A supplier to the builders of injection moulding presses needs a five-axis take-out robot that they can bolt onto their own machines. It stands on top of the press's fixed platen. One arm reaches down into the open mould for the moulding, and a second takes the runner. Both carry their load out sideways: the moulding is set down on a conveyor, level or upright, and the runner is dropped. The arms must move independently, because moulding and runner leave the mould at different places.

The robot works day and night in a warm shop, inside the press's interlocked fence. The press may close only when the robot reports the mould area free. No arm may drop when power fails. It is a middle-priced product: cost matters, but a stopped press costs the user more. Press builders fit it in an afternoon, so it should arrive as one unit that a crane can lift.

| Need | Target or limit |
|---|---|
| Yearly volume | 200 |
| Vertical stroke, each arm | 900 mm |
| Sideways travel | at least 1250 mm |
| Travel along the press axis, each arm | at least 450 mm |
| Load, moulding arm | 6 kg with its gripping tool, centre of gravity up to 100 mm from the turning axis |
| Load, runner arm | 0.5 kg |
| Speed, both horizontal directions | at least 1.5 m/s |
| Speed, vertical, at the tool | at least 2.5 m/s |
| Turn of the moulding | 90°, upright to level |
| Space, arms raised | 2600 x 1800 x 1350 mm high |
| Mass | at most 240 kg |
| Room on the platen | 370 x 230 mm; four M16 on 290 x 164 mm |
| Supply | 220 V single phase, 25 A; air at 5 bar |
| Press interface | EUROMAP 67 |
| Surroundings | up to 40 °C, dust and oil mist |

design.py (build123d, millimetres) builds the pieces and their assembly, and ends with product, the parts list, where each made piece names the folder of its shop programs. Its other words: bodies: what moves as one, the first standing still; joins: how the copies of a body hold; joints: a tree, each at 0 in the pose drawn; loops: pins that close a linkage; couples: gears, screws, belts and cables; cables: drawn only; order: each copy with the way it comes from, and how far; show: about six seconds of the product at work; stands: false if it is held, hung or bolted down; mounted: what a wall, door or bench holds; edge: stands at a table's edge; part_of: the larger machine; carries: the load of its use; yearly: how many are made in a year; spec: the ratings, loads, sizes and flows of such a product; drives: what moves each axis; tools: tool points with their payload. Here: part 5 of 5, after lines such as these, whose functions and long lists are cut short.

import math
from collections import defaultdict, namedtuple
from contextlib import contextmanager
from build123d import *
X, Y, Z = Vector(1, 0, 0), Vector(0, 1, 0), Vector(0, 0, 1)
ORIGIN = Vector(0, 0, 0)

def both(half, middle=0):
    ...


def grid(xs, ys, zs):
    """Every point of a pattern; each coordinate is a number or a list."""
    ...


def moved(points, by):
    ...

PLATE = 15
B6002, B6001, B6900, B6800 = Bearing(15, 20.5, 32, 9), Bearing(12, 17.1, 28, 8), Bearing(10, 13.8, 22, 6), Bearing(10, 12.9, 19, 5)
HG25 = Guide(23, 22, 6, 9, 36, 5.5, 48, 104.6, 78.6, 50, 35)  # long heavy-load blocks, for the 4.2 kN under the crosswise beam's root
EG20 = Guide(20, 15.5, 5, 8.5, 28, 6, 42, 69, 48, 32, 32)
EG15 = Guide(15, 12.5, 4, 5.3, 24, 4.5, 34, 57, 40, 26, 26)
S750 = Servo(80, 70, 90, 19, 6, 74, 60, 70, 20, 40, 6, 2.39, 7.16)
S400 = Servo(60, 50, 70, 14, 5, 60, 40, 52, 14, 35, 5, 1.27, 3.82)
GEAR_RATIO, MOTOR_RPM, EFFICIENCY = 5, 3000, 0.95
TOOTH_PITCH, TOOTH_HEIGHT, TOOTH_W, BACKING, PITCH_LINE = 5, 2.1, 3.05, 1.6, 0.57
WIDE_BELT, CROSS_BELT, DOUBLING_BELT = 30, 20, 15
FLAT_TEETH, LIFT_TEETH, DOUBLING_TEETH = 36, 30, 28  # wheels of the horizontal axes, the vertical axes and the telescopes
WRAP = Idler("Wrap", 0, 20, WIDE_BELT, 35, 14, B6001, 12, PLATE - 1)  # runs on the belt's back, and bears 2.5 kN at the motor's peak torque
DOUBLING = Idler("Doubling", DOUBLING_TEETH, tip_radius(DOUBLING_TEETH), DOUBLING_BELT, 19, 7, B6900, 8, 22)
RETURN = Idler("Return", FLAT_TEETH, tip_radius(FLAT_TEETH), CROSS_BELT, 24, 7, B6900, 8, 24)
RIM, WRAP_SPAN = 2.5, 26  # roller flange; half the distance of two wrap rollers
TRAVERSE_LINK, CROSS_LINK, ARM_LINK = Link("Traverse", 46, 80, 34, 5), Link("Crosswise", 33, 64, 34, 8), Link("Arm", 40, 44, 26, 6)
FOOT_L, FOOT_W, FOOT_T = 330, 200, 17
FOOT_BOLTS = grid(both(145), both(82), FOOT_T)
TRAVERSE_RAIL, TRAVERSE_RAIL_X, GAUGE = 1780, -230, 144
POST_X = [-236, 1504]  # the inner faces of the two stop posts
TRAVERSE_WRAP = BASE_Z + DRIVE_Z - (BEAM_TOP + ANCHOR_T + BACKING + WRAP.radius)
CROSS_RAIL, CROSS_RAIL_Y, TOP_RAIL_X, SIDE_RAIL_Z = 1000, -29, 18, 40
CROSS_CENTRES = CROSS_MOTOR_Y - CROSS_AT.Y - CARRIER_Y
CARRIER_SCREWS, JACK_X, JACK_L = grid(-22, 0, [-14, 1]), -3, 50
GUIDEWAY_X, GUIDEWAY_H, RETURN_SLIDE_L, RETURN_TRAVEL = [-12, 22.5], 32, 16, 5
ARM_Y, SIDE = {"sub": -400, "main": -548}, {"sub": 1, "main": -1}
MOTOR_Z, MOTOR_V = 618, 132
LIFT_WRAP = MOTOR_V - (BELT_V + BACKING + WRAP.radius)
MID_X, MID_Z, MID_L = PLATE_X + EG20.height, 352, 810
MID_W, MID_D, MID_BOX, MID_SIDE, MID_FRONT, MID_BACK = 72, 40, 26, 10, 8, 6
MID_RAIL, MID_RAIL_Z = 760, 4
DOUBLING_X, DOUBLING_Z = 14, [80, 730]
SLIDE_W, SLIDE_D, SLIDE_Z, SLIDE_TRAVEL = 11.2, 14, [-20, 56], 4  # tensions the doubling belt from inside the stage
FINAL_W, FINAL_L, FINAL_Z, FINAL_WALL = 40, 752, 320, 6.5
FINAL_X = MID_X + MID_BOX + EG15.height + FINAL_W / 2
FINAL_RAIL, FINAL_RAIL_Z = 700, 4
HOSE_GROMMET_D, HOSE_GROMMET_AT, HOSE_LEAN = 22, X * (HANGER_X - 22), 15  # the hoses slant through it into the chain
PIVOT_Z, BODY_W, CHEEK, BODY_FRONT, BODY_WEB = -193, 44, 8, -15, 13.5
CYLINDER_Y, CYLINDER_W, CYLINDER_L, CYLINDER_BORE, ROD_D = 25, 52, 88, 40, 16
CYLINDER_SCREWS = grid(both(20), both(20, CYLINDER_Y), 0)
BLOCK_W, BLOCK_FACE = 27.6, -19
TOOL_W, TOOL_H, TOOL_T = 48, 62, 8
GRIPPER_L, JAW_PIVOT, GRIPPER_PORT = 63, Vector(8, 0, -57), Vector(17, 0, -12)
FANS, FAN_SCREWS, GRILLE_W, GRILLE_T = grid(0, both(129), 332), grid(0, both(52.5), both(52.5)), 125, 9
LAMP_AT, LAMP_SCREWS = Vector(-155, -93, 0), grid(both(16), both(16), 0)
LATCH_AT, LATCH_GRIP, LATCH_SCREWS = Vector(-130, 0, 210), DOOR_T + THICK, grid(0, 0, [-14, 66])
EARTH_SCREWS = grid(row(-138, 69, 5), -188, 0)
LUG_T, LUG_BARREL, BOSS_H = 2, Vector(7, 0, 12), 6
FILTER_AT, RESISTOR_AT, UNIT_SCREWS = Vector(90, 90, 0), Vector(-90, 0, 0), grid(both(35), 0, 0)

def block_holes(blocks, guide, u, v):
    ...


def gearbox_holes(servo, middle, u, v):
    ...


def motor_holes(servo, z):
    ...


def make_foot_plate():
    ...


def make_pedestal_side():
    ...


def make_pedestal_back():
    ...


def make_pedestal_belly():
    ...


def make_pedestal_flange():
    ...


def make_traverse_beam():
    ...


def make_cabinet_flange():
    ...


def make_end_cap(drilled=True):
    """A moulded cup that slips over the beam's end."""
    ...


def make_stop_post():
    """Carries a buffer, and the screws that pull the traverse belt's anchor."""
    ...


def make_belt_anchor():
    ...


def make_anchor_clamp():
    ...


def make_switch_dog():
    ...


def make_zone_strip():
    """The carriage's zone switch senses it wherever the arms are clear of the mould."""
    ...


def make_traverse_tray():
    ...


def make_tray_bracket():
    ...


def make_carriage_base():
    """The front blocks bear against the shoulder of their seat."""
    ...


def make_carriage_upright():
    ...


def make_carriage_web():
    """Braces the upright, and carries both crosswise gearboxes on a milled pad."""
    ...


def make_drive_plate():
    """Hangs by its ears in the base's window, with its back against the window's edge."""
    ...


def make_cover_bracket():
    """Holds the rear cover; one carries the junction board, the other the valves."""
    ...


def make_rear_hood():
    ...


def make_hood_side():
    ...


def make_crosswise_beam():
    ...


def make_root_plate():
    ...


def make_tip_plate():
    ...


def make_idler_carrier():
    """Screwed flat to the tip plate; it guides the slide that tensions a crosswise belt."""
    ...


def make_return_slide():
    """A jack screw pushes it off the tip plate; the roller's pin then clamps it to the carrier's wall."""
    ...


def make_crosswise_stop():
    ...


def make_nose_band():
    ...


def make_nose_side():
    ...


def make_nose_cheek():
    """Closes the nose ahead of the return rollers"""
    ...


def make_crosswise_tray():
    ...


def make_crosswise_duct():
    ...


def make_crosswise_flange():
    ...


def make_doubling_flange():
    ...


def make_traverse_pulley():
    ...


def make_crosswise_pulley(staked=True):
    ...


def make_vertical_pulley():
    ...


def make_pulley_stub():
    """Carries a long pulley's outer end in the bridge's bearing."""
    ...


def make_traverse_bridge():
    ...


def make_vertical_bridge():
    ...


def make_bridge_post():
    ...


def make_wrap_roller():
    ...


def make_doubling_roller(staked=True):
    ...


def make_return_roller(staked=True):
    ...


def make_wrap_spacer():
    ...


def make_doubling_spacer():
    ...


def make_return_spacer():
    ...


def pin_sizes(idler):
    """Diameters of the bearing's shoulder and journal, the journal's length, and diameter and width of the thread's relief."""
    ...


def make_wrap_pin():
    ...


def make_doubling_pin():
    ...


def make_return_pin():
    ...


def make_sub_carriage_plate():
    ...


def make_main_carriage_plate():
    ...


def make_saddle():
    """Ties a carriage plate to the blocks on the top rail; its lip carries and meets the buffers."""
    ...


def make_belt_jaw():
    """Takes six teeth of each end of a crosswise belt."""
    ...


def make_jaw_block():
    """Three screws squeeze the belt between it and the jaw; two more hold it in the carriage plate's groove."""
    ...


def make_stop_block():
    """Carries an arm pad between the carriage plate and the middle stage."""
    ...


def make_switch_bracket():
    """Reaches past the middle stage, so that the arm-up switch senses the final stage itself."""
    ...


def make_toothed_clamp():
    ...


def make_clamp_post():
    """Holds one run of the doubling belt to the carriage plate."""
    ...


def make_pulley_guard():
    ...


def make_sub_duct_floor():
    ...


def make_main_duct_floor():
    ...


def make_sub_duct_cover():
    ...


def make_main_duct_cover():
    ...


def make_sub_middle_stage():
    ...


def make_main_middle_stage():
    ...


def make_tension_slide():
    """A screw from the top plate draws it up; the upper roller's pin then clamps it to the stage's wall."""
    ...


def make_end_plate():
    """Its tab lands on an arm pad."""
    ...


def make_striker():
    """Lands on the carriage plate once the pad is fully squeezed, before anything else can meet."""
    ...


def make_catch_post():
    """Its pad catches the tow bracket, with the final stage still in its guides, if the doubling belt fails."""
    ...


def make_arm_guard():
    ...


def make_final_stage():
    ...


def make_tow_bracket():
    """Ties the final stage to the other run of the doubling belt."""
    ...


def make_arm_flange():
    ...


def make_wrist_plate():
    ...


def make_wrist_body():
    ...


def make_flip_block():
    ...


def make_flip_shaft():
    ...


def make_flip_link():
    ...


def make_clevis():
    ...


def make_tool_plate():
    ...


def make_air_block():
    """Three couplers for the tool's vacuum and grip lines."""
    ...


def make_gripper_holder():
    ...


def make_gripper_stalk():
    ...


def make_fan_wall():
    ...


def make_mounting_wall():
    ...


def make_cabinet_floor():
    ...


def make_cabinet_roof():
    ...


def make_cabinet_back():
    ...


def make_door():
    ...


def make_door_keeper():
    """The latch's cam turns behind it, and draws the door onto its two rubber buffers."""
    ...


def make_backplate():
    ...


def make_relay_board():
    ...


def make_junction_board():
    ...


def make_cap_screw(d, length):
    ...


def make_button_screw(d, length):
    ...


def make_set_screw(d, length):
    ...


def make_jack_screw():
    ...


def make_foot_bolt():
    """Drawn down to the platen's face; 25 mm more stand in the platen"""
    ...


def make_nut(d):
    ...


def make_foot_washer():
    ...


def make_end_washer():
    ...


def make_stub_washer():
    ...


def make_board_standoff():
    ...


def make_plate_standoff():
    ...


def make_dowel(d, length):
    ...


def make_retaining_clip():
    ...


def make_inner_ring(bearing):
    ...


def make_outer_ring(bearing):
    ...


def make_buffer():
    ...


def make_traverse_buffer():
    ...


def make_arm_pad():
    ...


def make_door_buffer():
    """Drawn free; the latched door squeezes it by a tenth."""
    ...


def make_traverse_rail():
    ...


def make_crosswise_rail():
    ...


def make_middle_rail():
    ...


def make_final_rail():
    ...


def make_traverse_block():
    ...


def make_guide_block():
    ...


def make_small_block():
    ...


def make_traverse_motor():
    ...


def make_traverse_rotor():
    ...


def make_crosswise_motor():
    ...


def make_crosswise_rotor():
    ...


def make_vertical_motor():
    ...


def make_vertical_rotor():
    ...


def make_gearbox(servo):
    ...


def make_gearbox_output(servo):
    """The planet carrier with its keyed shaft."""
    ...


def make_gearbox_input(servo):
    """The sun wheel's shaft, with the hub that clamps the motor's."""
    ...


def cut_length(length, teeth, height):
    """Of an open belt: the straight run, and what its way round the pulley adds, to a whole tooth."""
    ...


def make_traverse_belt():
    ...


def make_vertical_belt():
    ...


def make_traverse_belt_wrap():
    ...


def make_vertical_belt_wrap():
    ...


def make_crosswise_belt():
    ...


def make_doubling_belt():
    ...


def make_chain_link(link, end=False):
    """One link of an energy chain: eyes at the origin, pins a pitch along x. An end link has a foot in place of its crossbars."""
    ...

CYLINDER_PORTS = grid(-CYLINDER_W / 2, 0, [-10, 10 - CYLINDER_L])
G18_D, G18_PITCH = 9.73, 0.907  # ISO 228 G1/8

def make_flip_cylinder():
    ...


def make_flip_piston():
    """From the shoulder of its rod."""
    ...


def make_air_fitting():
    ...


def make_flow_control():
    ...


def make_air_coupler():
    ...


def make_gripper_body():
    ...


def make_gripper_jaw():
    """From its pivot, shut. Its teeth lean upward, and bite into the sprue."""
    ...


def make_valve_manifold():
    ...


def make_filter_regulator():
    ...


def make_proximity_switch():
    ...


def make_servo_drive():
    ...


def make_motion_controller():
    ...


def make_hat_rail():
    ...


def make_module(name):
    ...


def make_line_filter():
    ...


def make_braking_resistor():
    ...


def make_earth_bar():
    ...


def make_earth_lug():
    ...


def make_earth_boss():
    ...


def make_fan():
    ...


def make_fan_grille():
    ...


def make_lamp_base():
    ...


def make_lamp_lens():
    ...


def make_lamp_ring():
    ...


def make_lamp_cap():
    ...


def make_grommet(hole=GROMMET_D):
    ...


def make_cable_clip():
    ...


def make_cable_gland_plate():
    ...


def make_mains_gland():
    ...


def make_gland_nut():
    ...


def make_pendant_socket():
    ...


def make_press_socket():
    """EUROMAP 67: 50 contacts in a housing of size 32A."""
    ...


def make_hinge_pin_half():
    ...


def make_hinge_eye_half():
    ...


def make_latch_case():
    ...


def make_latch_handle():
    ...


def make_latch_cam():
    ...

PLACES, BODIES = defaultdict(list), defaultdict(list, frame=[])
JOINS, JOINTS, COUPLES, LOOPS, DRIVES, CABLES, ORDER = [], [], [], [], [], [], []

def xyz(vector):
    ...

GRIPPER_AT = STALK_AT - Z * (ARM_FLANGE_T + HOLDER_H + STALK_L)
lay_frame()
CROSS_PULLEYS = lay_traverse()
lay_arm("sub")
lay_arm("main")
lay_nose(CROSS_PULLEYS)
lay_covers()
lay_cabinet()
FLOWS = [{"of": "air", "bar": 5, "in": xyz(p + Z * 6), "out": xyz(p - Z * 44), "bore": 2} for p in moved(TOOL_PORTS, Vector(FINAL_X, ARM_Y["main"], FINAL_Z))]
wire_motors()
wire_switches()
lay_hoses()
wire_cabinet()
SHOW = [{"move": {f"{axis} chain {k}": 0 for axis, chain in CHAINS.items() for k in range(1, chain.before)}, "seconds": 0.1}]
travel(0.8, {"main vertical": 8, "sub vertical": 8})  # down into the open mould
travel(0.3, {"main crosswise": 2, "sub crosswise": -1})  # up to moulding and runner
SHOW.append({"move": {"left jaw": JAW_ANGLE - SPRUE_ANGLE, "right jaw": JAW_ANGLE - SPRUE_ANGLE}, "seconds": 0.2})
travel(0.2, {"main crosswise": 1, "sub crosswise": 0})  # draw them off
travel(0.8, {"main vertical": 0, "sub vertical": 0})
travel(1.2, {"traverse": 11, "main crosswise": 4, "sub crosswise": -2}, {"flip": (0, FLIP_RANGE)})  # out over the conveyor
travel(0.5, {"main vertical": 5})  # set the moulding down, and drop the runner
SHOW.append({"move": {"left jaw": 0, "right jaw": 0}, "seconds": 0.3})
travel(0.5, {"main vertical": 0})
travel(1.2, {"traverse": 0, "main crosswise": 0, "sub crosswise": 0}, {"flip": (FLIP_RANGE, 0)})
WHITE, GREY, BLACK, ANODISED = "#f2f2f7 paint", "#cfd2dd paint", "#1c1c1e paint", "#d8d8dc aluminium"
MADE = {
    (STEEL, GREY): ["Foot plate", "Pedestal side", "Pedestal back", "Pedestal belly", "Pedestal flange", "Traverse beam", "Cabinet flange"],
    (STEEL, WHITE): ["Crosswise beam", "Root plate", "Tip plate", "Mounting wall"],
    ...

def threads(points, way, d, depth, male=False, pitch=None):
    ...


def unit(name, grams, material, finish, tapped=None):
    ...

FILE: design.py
def made_parts():
    parts = {name: {"folder": name.lower().replace(" ", "_"), "material": material, "finish": finish} for (material, finish), names in MADE.items() for name in names}
    parts["Crosswise beam"]["inside"] = BLACK
    for wheel in ("Crosswise pulley", "Doubling roller", "Return roller"):
        parts[wheel]["set"] = True
    for idler in (WRAP, DOUBLING, RETURN):
        parts[f"{idler.name} pin"]["threads"] = threads([-Z * idler.reach], Z, idler.stud, idler.reach - pin_sizes(idler)[-1], male=True)
    parts["Drive plate"]["threads"] = threads(grid(both(WRAP_SPAN), 0, -TRAVERSE_WRAP), Y, WRAP.stud, PLATE)
    parts["Return slide"]["threads"] = threads([X * GUIDEWAY_X[1]], -X, RETURN.stud, 14)
    parts["Tension slide"]["threads"] = threads([Y * (SLIDE_D / 2)], -Y, DOUBLING.stud, SLIDE_D)
    for arm, s in SIDE.items():
        parts[f"{arm.title()} carriage plate"]["threads"] = threads(grid(0, s * (MOTOR_V - LIFT_WRAP), both(WRAP_SPAN)), -X, WRAP.stud, PLATE)
        parts[f"{arm.title()} middle stage"]["threads"] = threads(grid(DOUBLING_X, s * MID_W / 2, DOUBLING_Z[0]), -Y * s, DOUBLING.stud, MID_SIDE)
    return parts


def standard_parts():
    norms = {"Cap": "ISO4762", "Button": "ISO7380", "Set": "ISO4026", "Dowel": "ISO2338", "Nut": "ISO4032"}
    named = {name: f"{norms[name.split()[0]]} {name.split()[-1]}" for name in PLACES if name.split()[0] in norms}
    named.update({"Nut M5": "ISO4035 M5", "Nut M6": "ISO4035 M6", "Jack screw": f"ISO4017 M8x{JACK_L}", "Foot washer": "ISO7089 M16", "Retaining clip": "DIN6799 8",
                  "Board standoff": "STANDOFF M3x8", "Plate standoff": "STANDOFF M5x10", "Idler inner ring": "BEARING 6900", "Idler outer ring": "BEARING 6900",
                  "Wrap inner ring": "BEARING 6001", "Wrap outer ring": "BEARING 6001", "Flip inner ring": "BEARING 6800", "Flip outer ring": "BEARING 6800",
                  "Stub inner ring": "BEARING 6002", "Stub outer ring": "BEARING 6002"})
    return {name: {"bought": norm} for name, norm in named.items()} | {
        "Foot bolt": unit("socket head platen bolt, 16 mm thread, 45 long, grade 12.9", 98, "steel", "blackened steel") | {"hosted": True},
        "Keeper screw": {"bought": "ISO7380 M3x6", "finish": WHITE},
        "Stub washer": unit("shaft end washer 5.5 x 19 x 2", 4, "steel", "zinc steel"),
        "End washer": unit("shaft end washer 5.5 x 28 x 2", 9, "steel", "zinc steel")}

def drive_parts():
    large, small = "linear guide EG20: rail cut to length, caged-ball blocks QEH20CA", "linear guide EG15: rail cut to length, blocks EGH15CA"
    heavy = "linear guide HG25: rail cut to length, blocks HGL25HA"
    parts = {"Traverse rail": unit(heavy, round(3.21 * TRAVERSE_RAIL), "steel", "#55565c steel"), "Crosswise rail": unit(large, round(2.08 * CROSS_RAIL), "steel", "#55565c steel")}
    parts["Middle rail"] = unit(large, round(2.08 * MID_RAIL), "steel", "steel")
    parts["Final rail"] = unit(small, round(1.25 * FINAL_RAIL), "steel", "steel")
    for piece, name, guide, grams in (("Traverse block", heavy, HG25, 570), ("Guide block", large, EG20, 240), ("Small block", small, EG15, 150)):
        parts[piece] = unit(name, grams, "steel", "#55565c steel", threads(block_holes([Z * guide.height], guide, X, Y), -Z, guide.screw, guide.screw + 3))
    # The horizontal axes have medium-inertia rotors, of which their loads are 18 and 15 times as much.
    for kind, rating, grams in (("Traverse", "750 W 2.39 N m, rotor 2.0 kg cm2", 2500), ("Crosswise", "400 W 1.27 N m, rotor 0.66 kg cm2", 1300), ("Vertical", "750 W 2.39 N m with 24 V brake", 2900)):
        name = f"AC servo motor 220 V {rating}, {MOTOR_RPM} rpm, 17-bit absolute encoder"
        parts[f"{kind} motor"], parts[f"{kind} rotor"] = unit(name, 0.75 * grams, "aluminium", "black paint"), unit(name, 0.25 * grams, "steel", "steel")
    for size, servo, grams in (("Large", S750, 2100), ("Small", S400, 900)):
        name = f"planetary gearbox {GEAR_RATIO}:1, frame {servo.flange}, keyed shaft, clamp hub"
        holes = threads(gearbox_holes(servo, ORIGIN, X, Y), -Z, servo.screw, 2 * servo.screw) + threads(motor_holes(servo, -servo.box), Z, servo.screw, 15)
        parts[f"{size} gearbox"] = unit(name, 0.7 * grams, "steel", "aluminium", holes)
        parts[f"{size} gearbox output"] = unit(name, 0.2 * grams, "steel", "steel", threads([Z * servo.out_length], -Z, 5, 16))
        parts[f"{size} gearbox input"] = unit(name, 0.1 * grams, "steel", "steel")
    # Steel cords bear 95 N for each mm of width: 2850 N where the drives pull 1424, and 1400 N where the final stage pulls 610.
    traverse, vertical = f"cut to {cut_length(POST_X[1] - POST_X[0], FLAT_TEETH, TRAVERSE_WRAP)}", f"cut to {cut_length(MID_L, LIFT_TEETH, LIFT_WRAP)}"
    for piece, width, length, grams in (("Traverse belt", WIDE_BELT, traverse, 245), ("Traverse belt wrap", WIDE_BELT, traverse, 30),
                                        ("Vertical belt", WIDE_BELT, vertical, 115), ("Vertical belt wrap", WIDE_BELT, vertical, 25),
                                        ("Crosswise belt", CROSS_BELT, f"cut to {2 * CROSS_CENTRES + FLAT_TEETH * TOOTH_PITCH:g}", 240),
                                        ("Doubling belt", DOUBLING_BELT, f"wound endless, {2 * (DOUBLING_Z[1] - DOUBLING_Z[0]) + DOUBLING_TEETH * TOOTH_PITCH}", 105)):
        parts[piece] = unit(f"toothed belt HTD 5M x {width}, polyurethane with high-flex steel cords, {length} mm", grams, "TPU", "black rubber")
    for link, grams in ((TRAVERSE_LINK, 42), (CROSS_LINK, 25), (ARM_LINK, 16)):
        name = f"energy chain {link.width} x {link.height}, pitch {link.pitch}"
        parts[f"{link.name} chain link"] = parts[f"{link.name} chain end"] = unit(name, grams, "PA6-GF30", "#2c2c31 plastic")
    parts["Buffer"] = unit("polyurethane buffer 22 x 30, M6 stud", 20, "TPU", "#e0a020 plastic", threads([ORIGIN], -Z, 6, 10, male=True))
    parts["End buffer"] = unit("rubber buffer 22 x 30, M6 stud", 20, "rubber NBR", "black rubber", threads([ORIGIN], -Z, 6, 10, male=True))
    parts["Traverse buffer"] = unit("polyurethane buffer 30 x 30, 90 Shore A, M8 stud", 45, "TPU", "black rubber", threads([ORIGIN], -Z, 8, 10, male=True))
    parts["Arm pad"] = unit("polyurethane buffer 20 x 30, 90 Shore A, M6 stud", 18, "TPU", "black rubber", threads([ORIGIN], -Z, 6, 10, male=True))
    parts["Door buffer"] = unit("rubber buffer 10 x 15, 45 Shore A, M4 stud", 3, "rubber EPDM", "black rubber", threads([ORIGIN], -Z, 4, 10, male=True))
    return parts


def air_parts():
    cylinder, gripper = "compact pneumatic cylinder 40 x 50 with air cushions and two reed switches", "pneumatic sprue gripper, 20 mm cylinder, spring return, serrated jaws, with grip switch"
    stud = threads([ORIGIN], -Z, 5, 4, male=True)
    return {
        "Flip cylinder": unit(cylinder, 330, "aluminium", "aluminium", threads(moved(CYLINDER_SCREWS, -Y * CYLINDER_Y), -Z, 6, 14)
                              + threads(CYLINDER_PORTS, X, G18_D, 5.5, pitch=G18_PITCH)),
        "Flip piston": unit(cylinder, 130, "steel", "chrome", threads([ORIGIN], -Z, 8, 10, male=True)),
        "Flow control": unit("one-way flow control G1/8 for 4 mm hose", 16, "brass", "nickel", threads([ORIGIN], -Z, G18_D, 4, male=True, pitch=G18_PITCH)),
        "Air fitting": unit("push-in fitting M5 for 4 mm hose", 5, "brass", "nickel", stud),
        "Air coupler": unit("self-sealing coupler M5 for 4 mm hose", 14, "brass", "#4a4640 steel", stud),
        "Gripper body": unit(gripper, 150, "aluminium", "#26251f aluminium", threads([GRIPPER_PORT], -X, 5, 6)),
        "Gripper jaw": unit(gripper, 30, "steel", "steel"),
        "Valve manifold": unit("manifold of five solenoid valves 24 V 1 W with vacuum ejector and vacuum switch", 750, "aluminium", "aluminium"),
        "Filter regulator": unit("air filter-regulator G1/4 with gauge, pressure switch and 10 mm inlet", 380, "aluminium", "dark grey paint"),
    }


def electric_parts():
    lamp, hinge, latch = "signal tower 50 mm, red and green LED, 24 V 3 W, folding foot", "cabinet hinge 50 mm with 100 degree stop", "swing-handle cam latch 92 x 27"
    under = threads(UNIT_SCREWS, Z, 5, 10)
    return {
        "Proximity switch": unit("inductive proximity switch 24 V, flat, 4 mm range", 15, "PBT-GF30", "black plastic"),
        "Servo drive": unit("AC servo drive 220 V, to 750 W, 5.5 A rated, 17 A peak, with two-channel safe torque off, dynamic brake and brake output", 1100, "PC-ABS V0", "dark grey plastic"),
        "Motion controller": unit("five-axis motion controller 24 V 8 W with I/O", 450, "steel", "grey paint"),
        "Breaker": unit("two-pole circuit breaker and main switch C25 230 V", 220, "PA6 V0", "white plastic"),
        "Contactor": unit("contactor 32 A with mirror contact, 24 V coil", 360, "PA6 V0", "grey plastic"),
        "Fuse block": unit("row of six fuse terminals 4 mm2 (five T10 A, one T4 A) with neutral and earth tiers", 170, "PA6 V0", "grey plastic"),
        "Safety relay": unit("configurable safety relay 24 V, PL e: three two-channel inputs, instant and delayed contacts", 330, "PA6 V0", "yellow plastic"),
        "Power supply": unit("power supply 230 V to 24 V 5 A, fused", 600, "aluminium", "aluminium"),
        "Terminal block": unit("row of 12 two-tier rail terminals 2.5 mm2", 150, "PA6 V0", "grey plastic"),
        "Hat rail": unit("top-hat rail EN 60715 35 x 7.5, cut to length", 100, "steel", "zinc steel"),
        "Line filter": unit("mains filter 250 V 30 A", 500, "steel", "zinc steel", under),
        "Braking resistor": unit("braking resistor 50 ohm with thermal switch, aluminium case", 420, "aluminium", "aluminium", under),
        "Earth bar": unit("earth bar 300 x 12 x 10", 290, "brass", "brass", threads([X * p.X for p in EARTH_SCREWS], Z, 5, 10)),
        "Earth lug": unit("angled ring terminal M4 with captive toothed washer", 2, "copper", "tin"),
        "Earth boss": unit("tapped weld stud M4, 9 x 6", 2, "steel", "steel", threads([ORIGIN], Z, 4, BOSS_H)),
        "Fan": unit("fan 120 x 25, 24 V 3 W", 160, "PBT-GF30", "black plastic", threads(FAN_SCREWS, X, 4, 25)),
        "Fan grille": unit("filter grille for a 120 mm fan", 50, "ABS", "black plastic"),
        "Lamp base": unit(lamp, 190, "ABS", "white plastic", threads(LAMP_SCREWS, Z, 4, 8)),
        "Green lens": unit(lamp, 30, "PC", "#12914a plastic"),
        "Red lens": unit(lamp, 30, "PC", "#cf2229 plastic"),
        "Lamp ring": unit(lamp, 5, "ABS", "white plastic"),
        "Lamp cap": unit(lamp, 10, "ABS", "white plastic"),
        "Mains gland": unit("cable gland M20", 12, "PA6", "black plastic", threads([ORIGIN], -Z, 20, 10, male=True, pitch=1.5)),
        "Cable gland plate": unit("split multi-cable gland with strain relief, 12 ways", 60, "PA6 V0", "black plastic"),
        "Cable clip": unit("screw-on clip for a 5 mm cable", 1, "PA6", "white plastic"),
        "Grommet": unit("rubber grommet for a 9 mm hole in 6 mm sheet", 1, "rubber EPDM", "black rubber"),
        "Hose grommet": unit("rubber grommet for a 22 mm hole in 6 mm sheet", 2, "rubber EPDM", "black rubber"),
        "Gland nut": unit("gland lock nut M20", 3, "PA6", "black plastic", threads([ORIGIN], Z, 20, 5, pitch=1.5)),
        "Pendant socket": unit("locking socket, 19 contacts, for the teach pendant and its stop button", 60, "zinc", "nickel"),
        "Press socket": unit("EUROMAP 67 socket, 50 contacts, bulkhead housing 32A", 260, "aluminium", "grey paint"),
        "Hinge pin half": unit(hinge, 22, "steel", GREY),
        "Hinge eye half": unit(hinge, 16, "steel", GREY),
        "Latch case": unit(latch, 90, "zinc", "black paint", threads(LATCH_SCREWS, -Y, 4, 5.2)),
        "Latch handle": unit(latch, 50, "zinc", "black paint", threads([Y * (LATCH_GRIP + 3)], -Y, 4, 12)),
        "Latch cam": unit(latch, 20, "steel", "zinc steel"),
    }


def from_the_base(joints, bodies=("frame",)):
    """The joints, each after the one that carries it."""
    level = [j for j in joints if j["on"] in bodies]
    return level and level + from_the_base(joints, [j["moves"] for j in level])


def copies(name, piece):
    return [frame * piece for frame in PLACES[name]]


if __name__ == "__main__":
    assembly = Compound(children=[
        *copies("Foot plate", make_foot_plate()),  # Foot plate
        *copies("Pedestal side", make_pedestal_side()),  # Pedestal side
        *copies("Pedestal back", make_pedestal_back()),  # Pedestal back
        *copies("Pedestal belly", make_pedestal_belly()),  # Pedestal belly
        *copies("Pedestal flange", make_pedestal_flange()),  # Pedestal flange
        *copies("Traverse beam", make_traverse_beam()),  # Traverse beam
        *copies("Cabinet flange", make_cabinet_flange()),  # Cabinet flange
        *copies("Switch dog", make_switch_dog()),  # Switch dog
        *copies("Zone strip", make_zone_strip()),  # Zone strip
        *copies("End cap", make_end_cap()),  # End cap
        *copies("Tray bracket", make_tray_bracket()),  # Tray bracket
        *copies("Traverse tray", make_traverse_tray()),  # Traverse tray
        *copies("Carriage base", make_carriage_base()),  # Carriage base
        *copies("Carriage upright", make_carriage_upright()),  # Carriage upright
        *copies("Carriage web", make_carriage_web()),  # Carriage web
        *copies("Crosswise beam", make_crosswise_beam()),  # Crosswise beam
        *copies("Root plate", make_root_plate()),  # Root plate
        *copies("Tip plate", make_tip_plate()),  # Tip plate
        *copies("Crosswise stop", make_crosswise_stop()),  # Crosswise stop
        *copies("Crosswise pulley", make_crosswise_pulley()),  # Crosswise pulley
        *copies("Crosswise flange", make_crosswise_flange()),  # Crosswise flange
        *copies("Drive plate", make_drive_plate()),  # Drive plate
        *copies("Traverse pulley", make_traverse_pulley()),  # Traverse pulley
        *copies("Pulley stub", make_pulley_stub()),  # Pulley stub
        *copies("Wrap pin", make_wrap_pin()),  # Wrap pin
        *copies("Wrap roller", make_wrap_roller()),  # Wrap roller
        *copies("Wrap spacer", make_wrap_spacer()),  # Wrap spacer
        *copies("Bridge post", make_bridge_post()),  # Bridge post
        *copies("Traverse bridge", make_traverse_bridge()),  # Traverse bridge
        *copies("Stop post", make_stop_post()),  # Stop post
        *copies("Belt anchor", make_belt_anchor()),  # Belt anchor
        *copies("Anchor clamp", make_anchor_clamp()),  # Anchor clamp
        *copies("Sub carriage plate", make_sub_carriage_plate()),  # Sub carriage plate
        *copies("Saddle", make_saddle()),  # Saddle
        *copies("Stop block", make_stop_block()),  # Stop block
        *copies("Vertical pulley", make_vertical_pulley()),  # Vertical pulley
        *copies("Vertical bridge", make_vertical_bridge()),  # Vertical bridge
        *copies("Clamp post", make_clamp_post()),  # Clamp post
        *copies("Sub middle stage", make_sub_middle_stage()),  # Sub middle stage
        *copies("Tension slide", make_tension_slide()),  # Tension slide
        *copies("Doubling pin", make_doubling_pin()),  # Doubling pin
        *copies("Doubling roller", make_doubling_roller()),  # Doubling roller
        *copies("Doubling flange", make_doubling_flange()),  # Doubling flange
        *copies("Doubling spacer", make_doubling_spacer()),  # Doubling spacer
        *copies("End plate", make_end_plate()),  # End plate
        *copies("Catch post", make_catch_post()),  # Catch post
        *copies("Striker", make_striker()),  # Striker
        *copies("Final stage", make_final_stage()),  # Final stage
        *copies("Arm flange", make_arm_flange()),  # Arm flange
        *copies("Gripper holder", make_gripper_holder()),  # Gripper holder
        *copies("Gripper stalk", make_gripper_stalk()),  # Gripper stalk
        *copies("Tow bracket", make_tow_bracket()),  # Tow bracket
        *copies("Toothed clamp", make_toothed_clamp()),  # Toothed clamp
        *copies("Switch bracket", make_switch_bracket()),  # Switch bracket
        *copies("Pulley guard", make_pulley_guard()),  # Pulley guard
        *copies("Sub duct floor", make_sub_duct_floor()),  # Sub duct floor
        *copies("Main carriage plate", make_main_carriage_plate()),  # Main carriage plate
        *copies("Main middle stage", make_main_middle_stage()),  # Main middle stage
        *copies("Wrist plate", make_wrist_plate()),  # Wrist plate
        *copies("Wrist body", make_wrist_body()),  # Wrist body
        *copies("Clevis", make_clevis()),  # Clevis
        *copies("Flip link", make_flip_link()),  # Flip link
        *copies("Flip block", make_flip_block()),  # Flip block
        *copies("Flip shaft", make_flip_shaft()),  # Flip shaft
        *copies("Tool plate", make_tool_plate()),  # Tool plate
        *copies("Air block", make_air_block()),  # Air block
        *copies("Main duct floor", make_main_duct_floor()),  # Main duct floor
        *copies("Arm guard", make_arm_guard()),  # Arm guard
        *copies("Idler carrier", make_idler_carrier()),  # Idler carrier
        *copies("Return slide", make_return_slide()),  # Return slide
        *copies("Return pin", make_return_pin()),  # Return pin
        *copies("Return roller", make_return_roller()),  # Return roller
        *copies("Return spacer", make_return_spacer()),  # Return spacer
        *copies("Belt jaw", make_belt_jaw()),  # Belt jaw
        *copies("Jaw block", make_jaw_block()),  # Jaw block
        *copies("Nose band", make_nose_band()),  # Nose band
        *copies("Nose side", make_nose_side()),  # Nose side
        *copies("Nose cheek", make_nose_cheek()),  # Nose cheek
        *copies("Crosswise tray", make_crosswise_tray()),  # Crosswise tray
        *copies("Crosswise duct", make_crosswise_duct()),  # Crosswise duct
        *copies("Cover bracket", make_cover_bracket()),  # Cover bracket
        *copies("Junction board", make_junction_board()),  # Junction board
        *copies("Rear hood", make_rear_hood()),  # Rear hood
        *copies("Hood side", make_hood_side()),  # Hood side
        *copies("Sub duct cover", make_sub_duct_cover()),  # Sub duct cover
        *copies("Main duct cover", make_main_duct_cover()),  # Main duct cover
        *copies("Cabinet floor", make_cabinet_floor()),  # Cabinet floor
        *copies("Cabinet back", make_cabinet_back()),  # Cabinet back
        *copies("Cabinet roof", make_cabinet_roof()),  # Cabinet roof
        *copies("Fan wall", make_fan_wall()),  # Fan wall
        *copies("Mounting wall", make_mounting_wall()),  # Mounting wall
        *copies("Backplate", make_backplate()),  # Backplate
        *copies("Relay board", make_relay_board()),  # Relay board
        *copies("Door", make_door()),  # Door
        *copies("Door keeper", make_door_keeper()),  # Door keeper
        *copies("Foot bolt", make_foot_bolt()),  # Foot bolt
        *copies("Traverse rail", make_traverse_rail()),  # Traverse rail
        *copies("Traverse block", make_traverse_block()),  # Traverse block
        *copies("Cable gland plate", make_cable_gland_plate()),  # Cable gland plate
        *copies("Filter regulator", make_filter_regulator()),  # Filter regulator
        *copies("Proximity switch", make_proximity_switch()),  # Proximity switch
        *copies("Crosswise rail", make_crosswise_rail()),  # Crosswise rail
        *copies("End buffer", make_buffer()),  # End buffer
        *copies("Small gearbox", make_gearbox(S400)),  # Small gearbox
        *copies("Small gearbox input", make_gearbox_input(S400)),  # Small gearbox input
        *copies("Small gearbox output", make_gearbox_output(S400)),  # Small gearbox output
        *copies("End washer", make_end_washer()),  # End washer
        *copies("Crosswise motor", make_crosswise_motor()),  # Crosswise motor
        *copies("Crosswise rotor", make_crosswise_rotor()),  # Crosswise rotor
        *copies("Large gearbox", make_gearbox(S750)),  # Large gearbox
        *copies("Large gearbox input", make_gearbox_input(S750)),  # Large gearbox input
        *copies("Large gearbox output", make_gearbox_output(S750)),  # Large gearbox output
        *copies("Stub washer", make_stub_washer()),  # Stub washer
        *copies("Traverse motor", make_traverse_motor()),  # Traverse motor
        *copies("Traverse rotor", make_traverse_rotor()),  # Traverse rotor
        *copies("Traverse belt", make_traverse_belt()),  # Traverse belt
        *copies("Traverse belt wrap", make_traverse_belt_wrap()),  # Traverse belt wrap
        *copies("Traverse buffer", make_traverse_buffer()),  # Traverse buffer
        *copies("Guide block", make_guide_block()),  # Guide block
        *copies("Buffer", make_buffer()),  # Buffer
        *copies("Arm pad", make_arm_pad()),  # Arm pad
        *copies("Vertical motor", make_vertical_motor()),  # Vertical motor
        *copies("Vertical rotor", make_vertical_rotor()),  # Vertical rotor
        *copies("Small block", make_small_block()),  # Small block
        *copies("Middle rail", make_middle_rail()),  # Middle rail
        *copies("Final rail", make_final_rail()),  # Final rail
        *copies("Gripper body", make_gripper_body()),  # Gripper body
        *copies("Gripper jaw", make_gripper_jaw()),  # Gripper jaw
        *copies("Air fitting", make_air_fitting()),  # Air fitting
        *copies("Doubling belt", make_doubling_belt()),  # Doubling belt
        *copies("Vertical belt", make_vertical_belt()),  # Vertical belt
        *copies("Vertical belt wrap", make_vertical_belt_wrap()),  # Vertical belt wrap
        *copies("Grommet", make_grommet()),  # Grommet
        *copies("Hose grommet", make_grommet(HOSE_GROMMET_D)),  # Hose grommet
        *copies("Flip cylinder", make_flip_cylinder()),  # Flip cylinder
        *copies("Flip piston", make_flip_piston()),  # Flip piston
        *copies("Flow control", make_flow_control()),  # Flow control
        *copies("Air coupler", make_air_coupler()),  # Air coupler
        *copies("Crosswise belt", make_crosswise_belt()),  # Crosswise belt
        *copies("Traverse chain end", make_chain_link(TRAVERSE_LINK, end=True)),  # Traverse chain end
        *copies("Traverse chain link", make_chain_link(TRAVERSE_LINK)),  # Traverse chain link
        *copies("Crosswise chain end", make_chain_link(CROSS_LINK, end=True)),  # Crosswise chain end
        *copies("Crosswise chain link", make_chain_link(CROSS_LINK)),  # Crosswise chain link
        *copies("Arm chain end", make_chain_link(ARM_LINK, end=True)),  # Arm chain end
        *copies("Arm chain link", make_chain_link(ARM_LINK)),  # Arm chain link
        *copies("Valve manifold", make_valve_manifold()),  # Valve manifold
        *copies("Cable clip", make_cable_clip()),  # Cable clip
        *copies("Earth lug", make_earth_lug()),  # Earth lug
        *copies("Hat rail", make_hat_rail()),  # Hat rail
        *copies("Breaker", make_module("Breaker")),  # Breaker
        *copies("Contactor", make_module("Contactor")),  # Contactor
        *copies("Fuse block", make_module("Fuse block")),  # Fuse block
        *copies("Safety relay", make_module("Safety relay")),  # Safety relay
        *copies("Power supply", make_module("Power supply")),  # Power supply
        *copies("Terminal block", make_module("Terminal block")),  # Terminal block
        *copies("Motion controller", make_motion_controller()),  # Motion controller
        *copies("Servo drive", make_servo_drive()),  # Servo drive
        *copies("Earth bar", make_earth_bar()),  # Earth bar
        *copies("Line filter", make_line_filter()),  # Line filter
        *copies("Braking resistor", make_braking_resistor()),  # Braking resistor
        *copies("Lamp base", make_lamp_base()),  # Lamp base
        *copies("Green lens", make_lamp_lens()),  # Green lens
        *copies("Lamp ring", make_lamp_ring()),  # Lamp ring
        *copies("Red lens", make_lamp_lens()),  # Red lens
        *copies("Lamp cap", make_lamp_cap()),  # Lamp cap
        *copies("Mains gland", make_mains_gland()),  # Mains gland
        *copies("Gland nut", make_gland_nut()),  # Gland nut
        *copies("Pendant socket", make_pendant_socket()),  # Pendant socket
        *copies("Press socket", make_press_socket()),  # Press socket
        *copies("Fan", make_fan()),  # Fan
        *copies("Fan grille", make_fan_grille()),  # Fan grille
        *copies("Hinge pin half", make_hinge_pin_half()),  # Hinge pin half
        *copies("Hinge eye half", make_hinge_eye_half()),  # Hinge eye half
        *copies("Earth boss", make_earth_boss()),  # Earth boss
        *copies("Latch case", make_latch_case()),  # Latch case
        *copies("Latch handle", make_latch_handle()),  # Latch handle
        *copies("Door buffer", make_door_buffer()),  # Door buffer
        *copies("Latch cam", make_latch_cam()),  # Latch cam
        *copies("Board standoff", make_board_standoff()),  # Board standoff
        *copies("Button screw M3x6", make_button_screw(3, 6)),  # Button screw M3x6
        *copies("Button screw M4x6", make_button_screw(4, 6)),  # Button screw M4x6
        *copies("Button screw M4x8", make_button_screw(4, 8)),  # Button screw M4x8
        *copies("Button screw M4x10", make_button_screw(4, 10)),  # Button screw M4x10
        *copies("Button screw M4x12", make_button_screw(4, 12)),  # Button screw M4x12
        *copies("Button screw M5x8", make_button_screw(5, 8)),  # Button screw M5x8
        *copies("Button screw M5x10", make_button_screw(5, 10)),  # Button screw M5x10
        *copies("Button screw M5x20", make_button_screw(5, 20)),  # Button screw M5x20
        *copies("Cap screw M4x8", make_cap_screw(4, 8)),  # Cap screw M4x8
        *copies("Cap screw M4x12", make_cap_screw(4, 12)),  # Cap screw M4x12
        *copies("Cap screw M4x14", make_cap_screw(4, 14)),  # Cap screw M4x14
        *copies("Cap screw M4x16", make_cap_screw(4, 16)),  # Cap screw M4x16
        *copies("Cap screw M4x20", make_cap_screw(4, 20)),  # Cap screw M4x20
        *copies("Cap screw M4x25", make_cap_screw(4, 25)),  # Cap screw M4x25
        *copies("Cap screw M4x30", make_cap_screw(4, 30)),  # Cap screw M4x30
        *copies("Cap screw M4x40", make_cap_screw(4, 40)),  # Cap screw M4x40
        *copies("Cap screw M5x12", make_cap_screw(5, 12)),  # Cap screw M5x12
        *copies("Cap screw M5x16", make_cap_screw(5, 16)),  # Cap screw M5x16
        *copies("Cap screw M5x20", make_cap_screw(5, 20)),  # Cap screw M5x20
        *copies("Cap screw M5x25", make_cap_screw(5, 25)),  # Cap screw M5x25
        *copies("Cap screw M5x50", make_cap_screw(5, 50)),  # Cap screw M5x50
        *copies("Cap screw M6x12", make_cap_screw(6, 12)),  # Cap screw M6x12
        *copies("Cap screw M6x16", make_cap_screw(6, 16)),  # Cap screw M6x16
        *copies("Cap screw M6x20", make_cap_screw(6, 20)),  # Cap screw M6x20
        *copies("Cap screw M6x25", make_cap_screw(6, 25)),  # Cap screw M6x25
        *copies("Cap screw M6x30", make_cap_screw(6, 30)),  # Cap screw M6x30
        *copies("Cap screw M6x35", make_cap_screw(6, 35)),  # Cap screw M6x35
        *copies("Cap screw M6x55", make_cap_screw(6, 55)),  # Cap screw M6x55
        *copies("Cap screw M6x60", make_cap_screw(6, 60)),  # Cap screw M6x60
        *copies("Cap screw M6x70", make_cap_screw(6, 70)),  # Cap screw M6x70
        *copies("Cap screw M8x10", make_cap_screw(8, 10)),  # Cap screw M8x10
        *copies("Cap screw M8x12", make_cap_screw(8, 12)),  # Cap screw M8x12
        *copies("Cap screw M8x20", make_cap_screw(8, 20)),  # Cap screw M8x20
        *copies("Cap screw M8x35", make_cap_screw(8, 35)),  # Cap screw M8x35
        *copies("Cap screw M8x40", make_cap_screw(8, 40)),  # Cap screw M8x40
        *copies("Cap screw M12x35", make_cap_screw(12, 35)),  # Cap screw M12x35
        *copies("Dowel 6x18", make_dowel(6, 18)),  # Dowel 6x18
        *copies("Dowel 6x26", make_dowel(6, 26)),  # Dowel 6x26
        *copies("Dowel 8x20", make_dowel(8, 20)),  # Dowel 8x20
        *copies("Dowel 8x30", make_dowel(8, 30)),  # Dowel 8x30
        *copies("Flip inner ring", make_inner_ring(B6800)),  # Flip inner ring
        *copies("Flip outer ring", make_outer_ring(B6800)),  # Flip outer ring
        *copies("Foot washer", make_foot_washer()),  # Foot washer
        *copies("Idler inner ring", make_inner_ring(B6900)),  # Idler inner ring
        *copies("Idler outer ring", make_outer_ring(B6900)),  # Idler outer ring
        *copies("Jack screw", make_jack_screw()),  # Jack screw
        *copies("Keeper screw", make_button_screw(3, 6)),  # Keeper screw
        *copies("Nut M4", make_nut(4)),  # Nut M4
        *copies("Nut M5", make_nut(5)),  # Nut M5
        *copies("Nut M6", make_nut(6)),  # Nut M6
        *copies("Plate standoff", make_plate_standoff()),  # Plate standoff
        *copies("Retaining clip", make_retaining_clip()),  # Retaining clip
        *copies("Set screw M5x10", make_set_screw(5, 10)),  # Set screw M5x10
        *copies("Set screw M5x12", make_set_screw(5, 12)),  # Set screw M5x12
        *copies("Stub inner ring", make_inner_ring(B6002)),  # Stub inner ring
        *copies("Stub outer ring", make_outer_ring(B6002)),  # Stub outer ring
        *copies("Wrap inner ring", make_inner_ring(B6001)),  # Wrap inner ring
        *copies("Wrap outer ring", make_outer_ring(B6001)),  # Wrap outer ring
    ])

product = {
    "name": "Five-axis servo take-out robot",
    "yearly": 200,
    "part_of": "injection moulding machine",  # it works inside that machine's interlocked fence
    "stands": False,
    "mounted": ["Foot plate-1", *(f"Foot bolt-{k + 1}" for k in range(len(FOOT_BOLTS)))],
    "edge": [0, -1, FOOT_W / 2],  # the platen's face, past which the arms go down into the mould
    "carries": [{"on": ["Tool plate-1"], "newtons": 60}],
    "pieces": made_parts() | standard_parts() | drive_parts() | air_parts() | electric_parts(),
    "bodies": BODIES,
    "joins": JOINS,
    "joints": from_the_base(JOINTS),
    "loops": LOOPS,
    "couples": COUPLES,
    "drives": DRIVES,
    "tools": [{"on": "Tool plate-1", "at": [FINAL_X, ARM_Y["main"] + BLOCK_FACE - TOOL_T, FINAL_Z + PIVOT_Z], "payload_kg": 6},
              {"on": "Gripper body-1", "at": xyz(Vector(FINAL_X, ARM_Y["sub"], FINAL_Z - 90) + GRIPPER_AT), "payload_kg": 0.5}],
    # Mains, 220 V 25 A: a 3 x 4 mm2 cord, gland, C25 breaker (the main switch), 30 A filter. Earth goes to the bar, and from there to drives, beam and door.
    # Drive rail, 220 V 25 A (23 A with all motors at their rating): 4 mm2 through the 32 A contactor to the fuse block. From there each of five servo drives
    #   (5.5 A, 17 A peak) has its own T10 A fuse and 3 x 1.5 mm2 lead; they share their DC link and the braking resistor.
    #   Each drive reaches its motor by a 7 mm cable (4 x 0.75 mm2; 750 W: 4 A, 12 A peak; 400 W: 2.6 A, 8 A peak) and its encoder by a 5 mm cable,
    #   through beam and traverse chain; those of the vertical motors go on through the crosswise chains.
    # Control rail, 24 V 5 A: the power supply (T4 A, ahead of the contactor) feeds both fans (0.13 A each) and, by the terminal block, controller (0.4 A) and safety relay.
    #   Relays K1 and K2, on the vertical drives' own brake outputs, lift the brakes (0.4 A each) through two more cores of the motor cables; 33 V clamps shut them in 30 ms.
    #   The controller drives the lamp, and by the terminal block and the 8 mm multicore the junction board: five valve coils (42 mA each), six proximity switches,
    #   two reed switches, the grip switch and the vacuum switch, each by a 3 mm lead or the valve cable. The pressure switch has its own lead.
    # Stop, category 1: the safety relay reads two channels each of the pendant's button, the press's stop (ZA1-ZC1, ZA2-ZC2) and the press's guard (ZA3-ZC3, ZA4-ZC4).
    #   Any of them starts the drives' quick stop at once (0.2 s from full speed). After 0.5 s it opens both channels of safe torque off, the contactor, whose mirror
    #   contact it reads back, and the relay board's supply (3 A fuse), which shuts the brakes and takes the enables from the press.
    #   The pendant's button also opens the press's own stop chain (A1-C1, A2-C2). On a drive alarm or a power cut the dynamic brakes short the motors.
    # Press, EUROMAP 67: "mould area free" (A3-C3) runs through the controller's relay and, in series, the relays of both arm-up switches or that of the zone switch.
    #   Seven more relays give robot mode and the enables for closing, full opening, ejector back and forward, and core in and out.
    # Air, 0.5 MPa: filter-regulator, 8 mm hose, valves, 4 mm hoses to both ends of the flip cylinder, the three tool couplers and the gripper.
    "cables": CABLES,
    "order": ORDER,
    "show": SHOW,
    "spec": {"grams": 240000, "volts": 220, "flows": FLOWS},
}
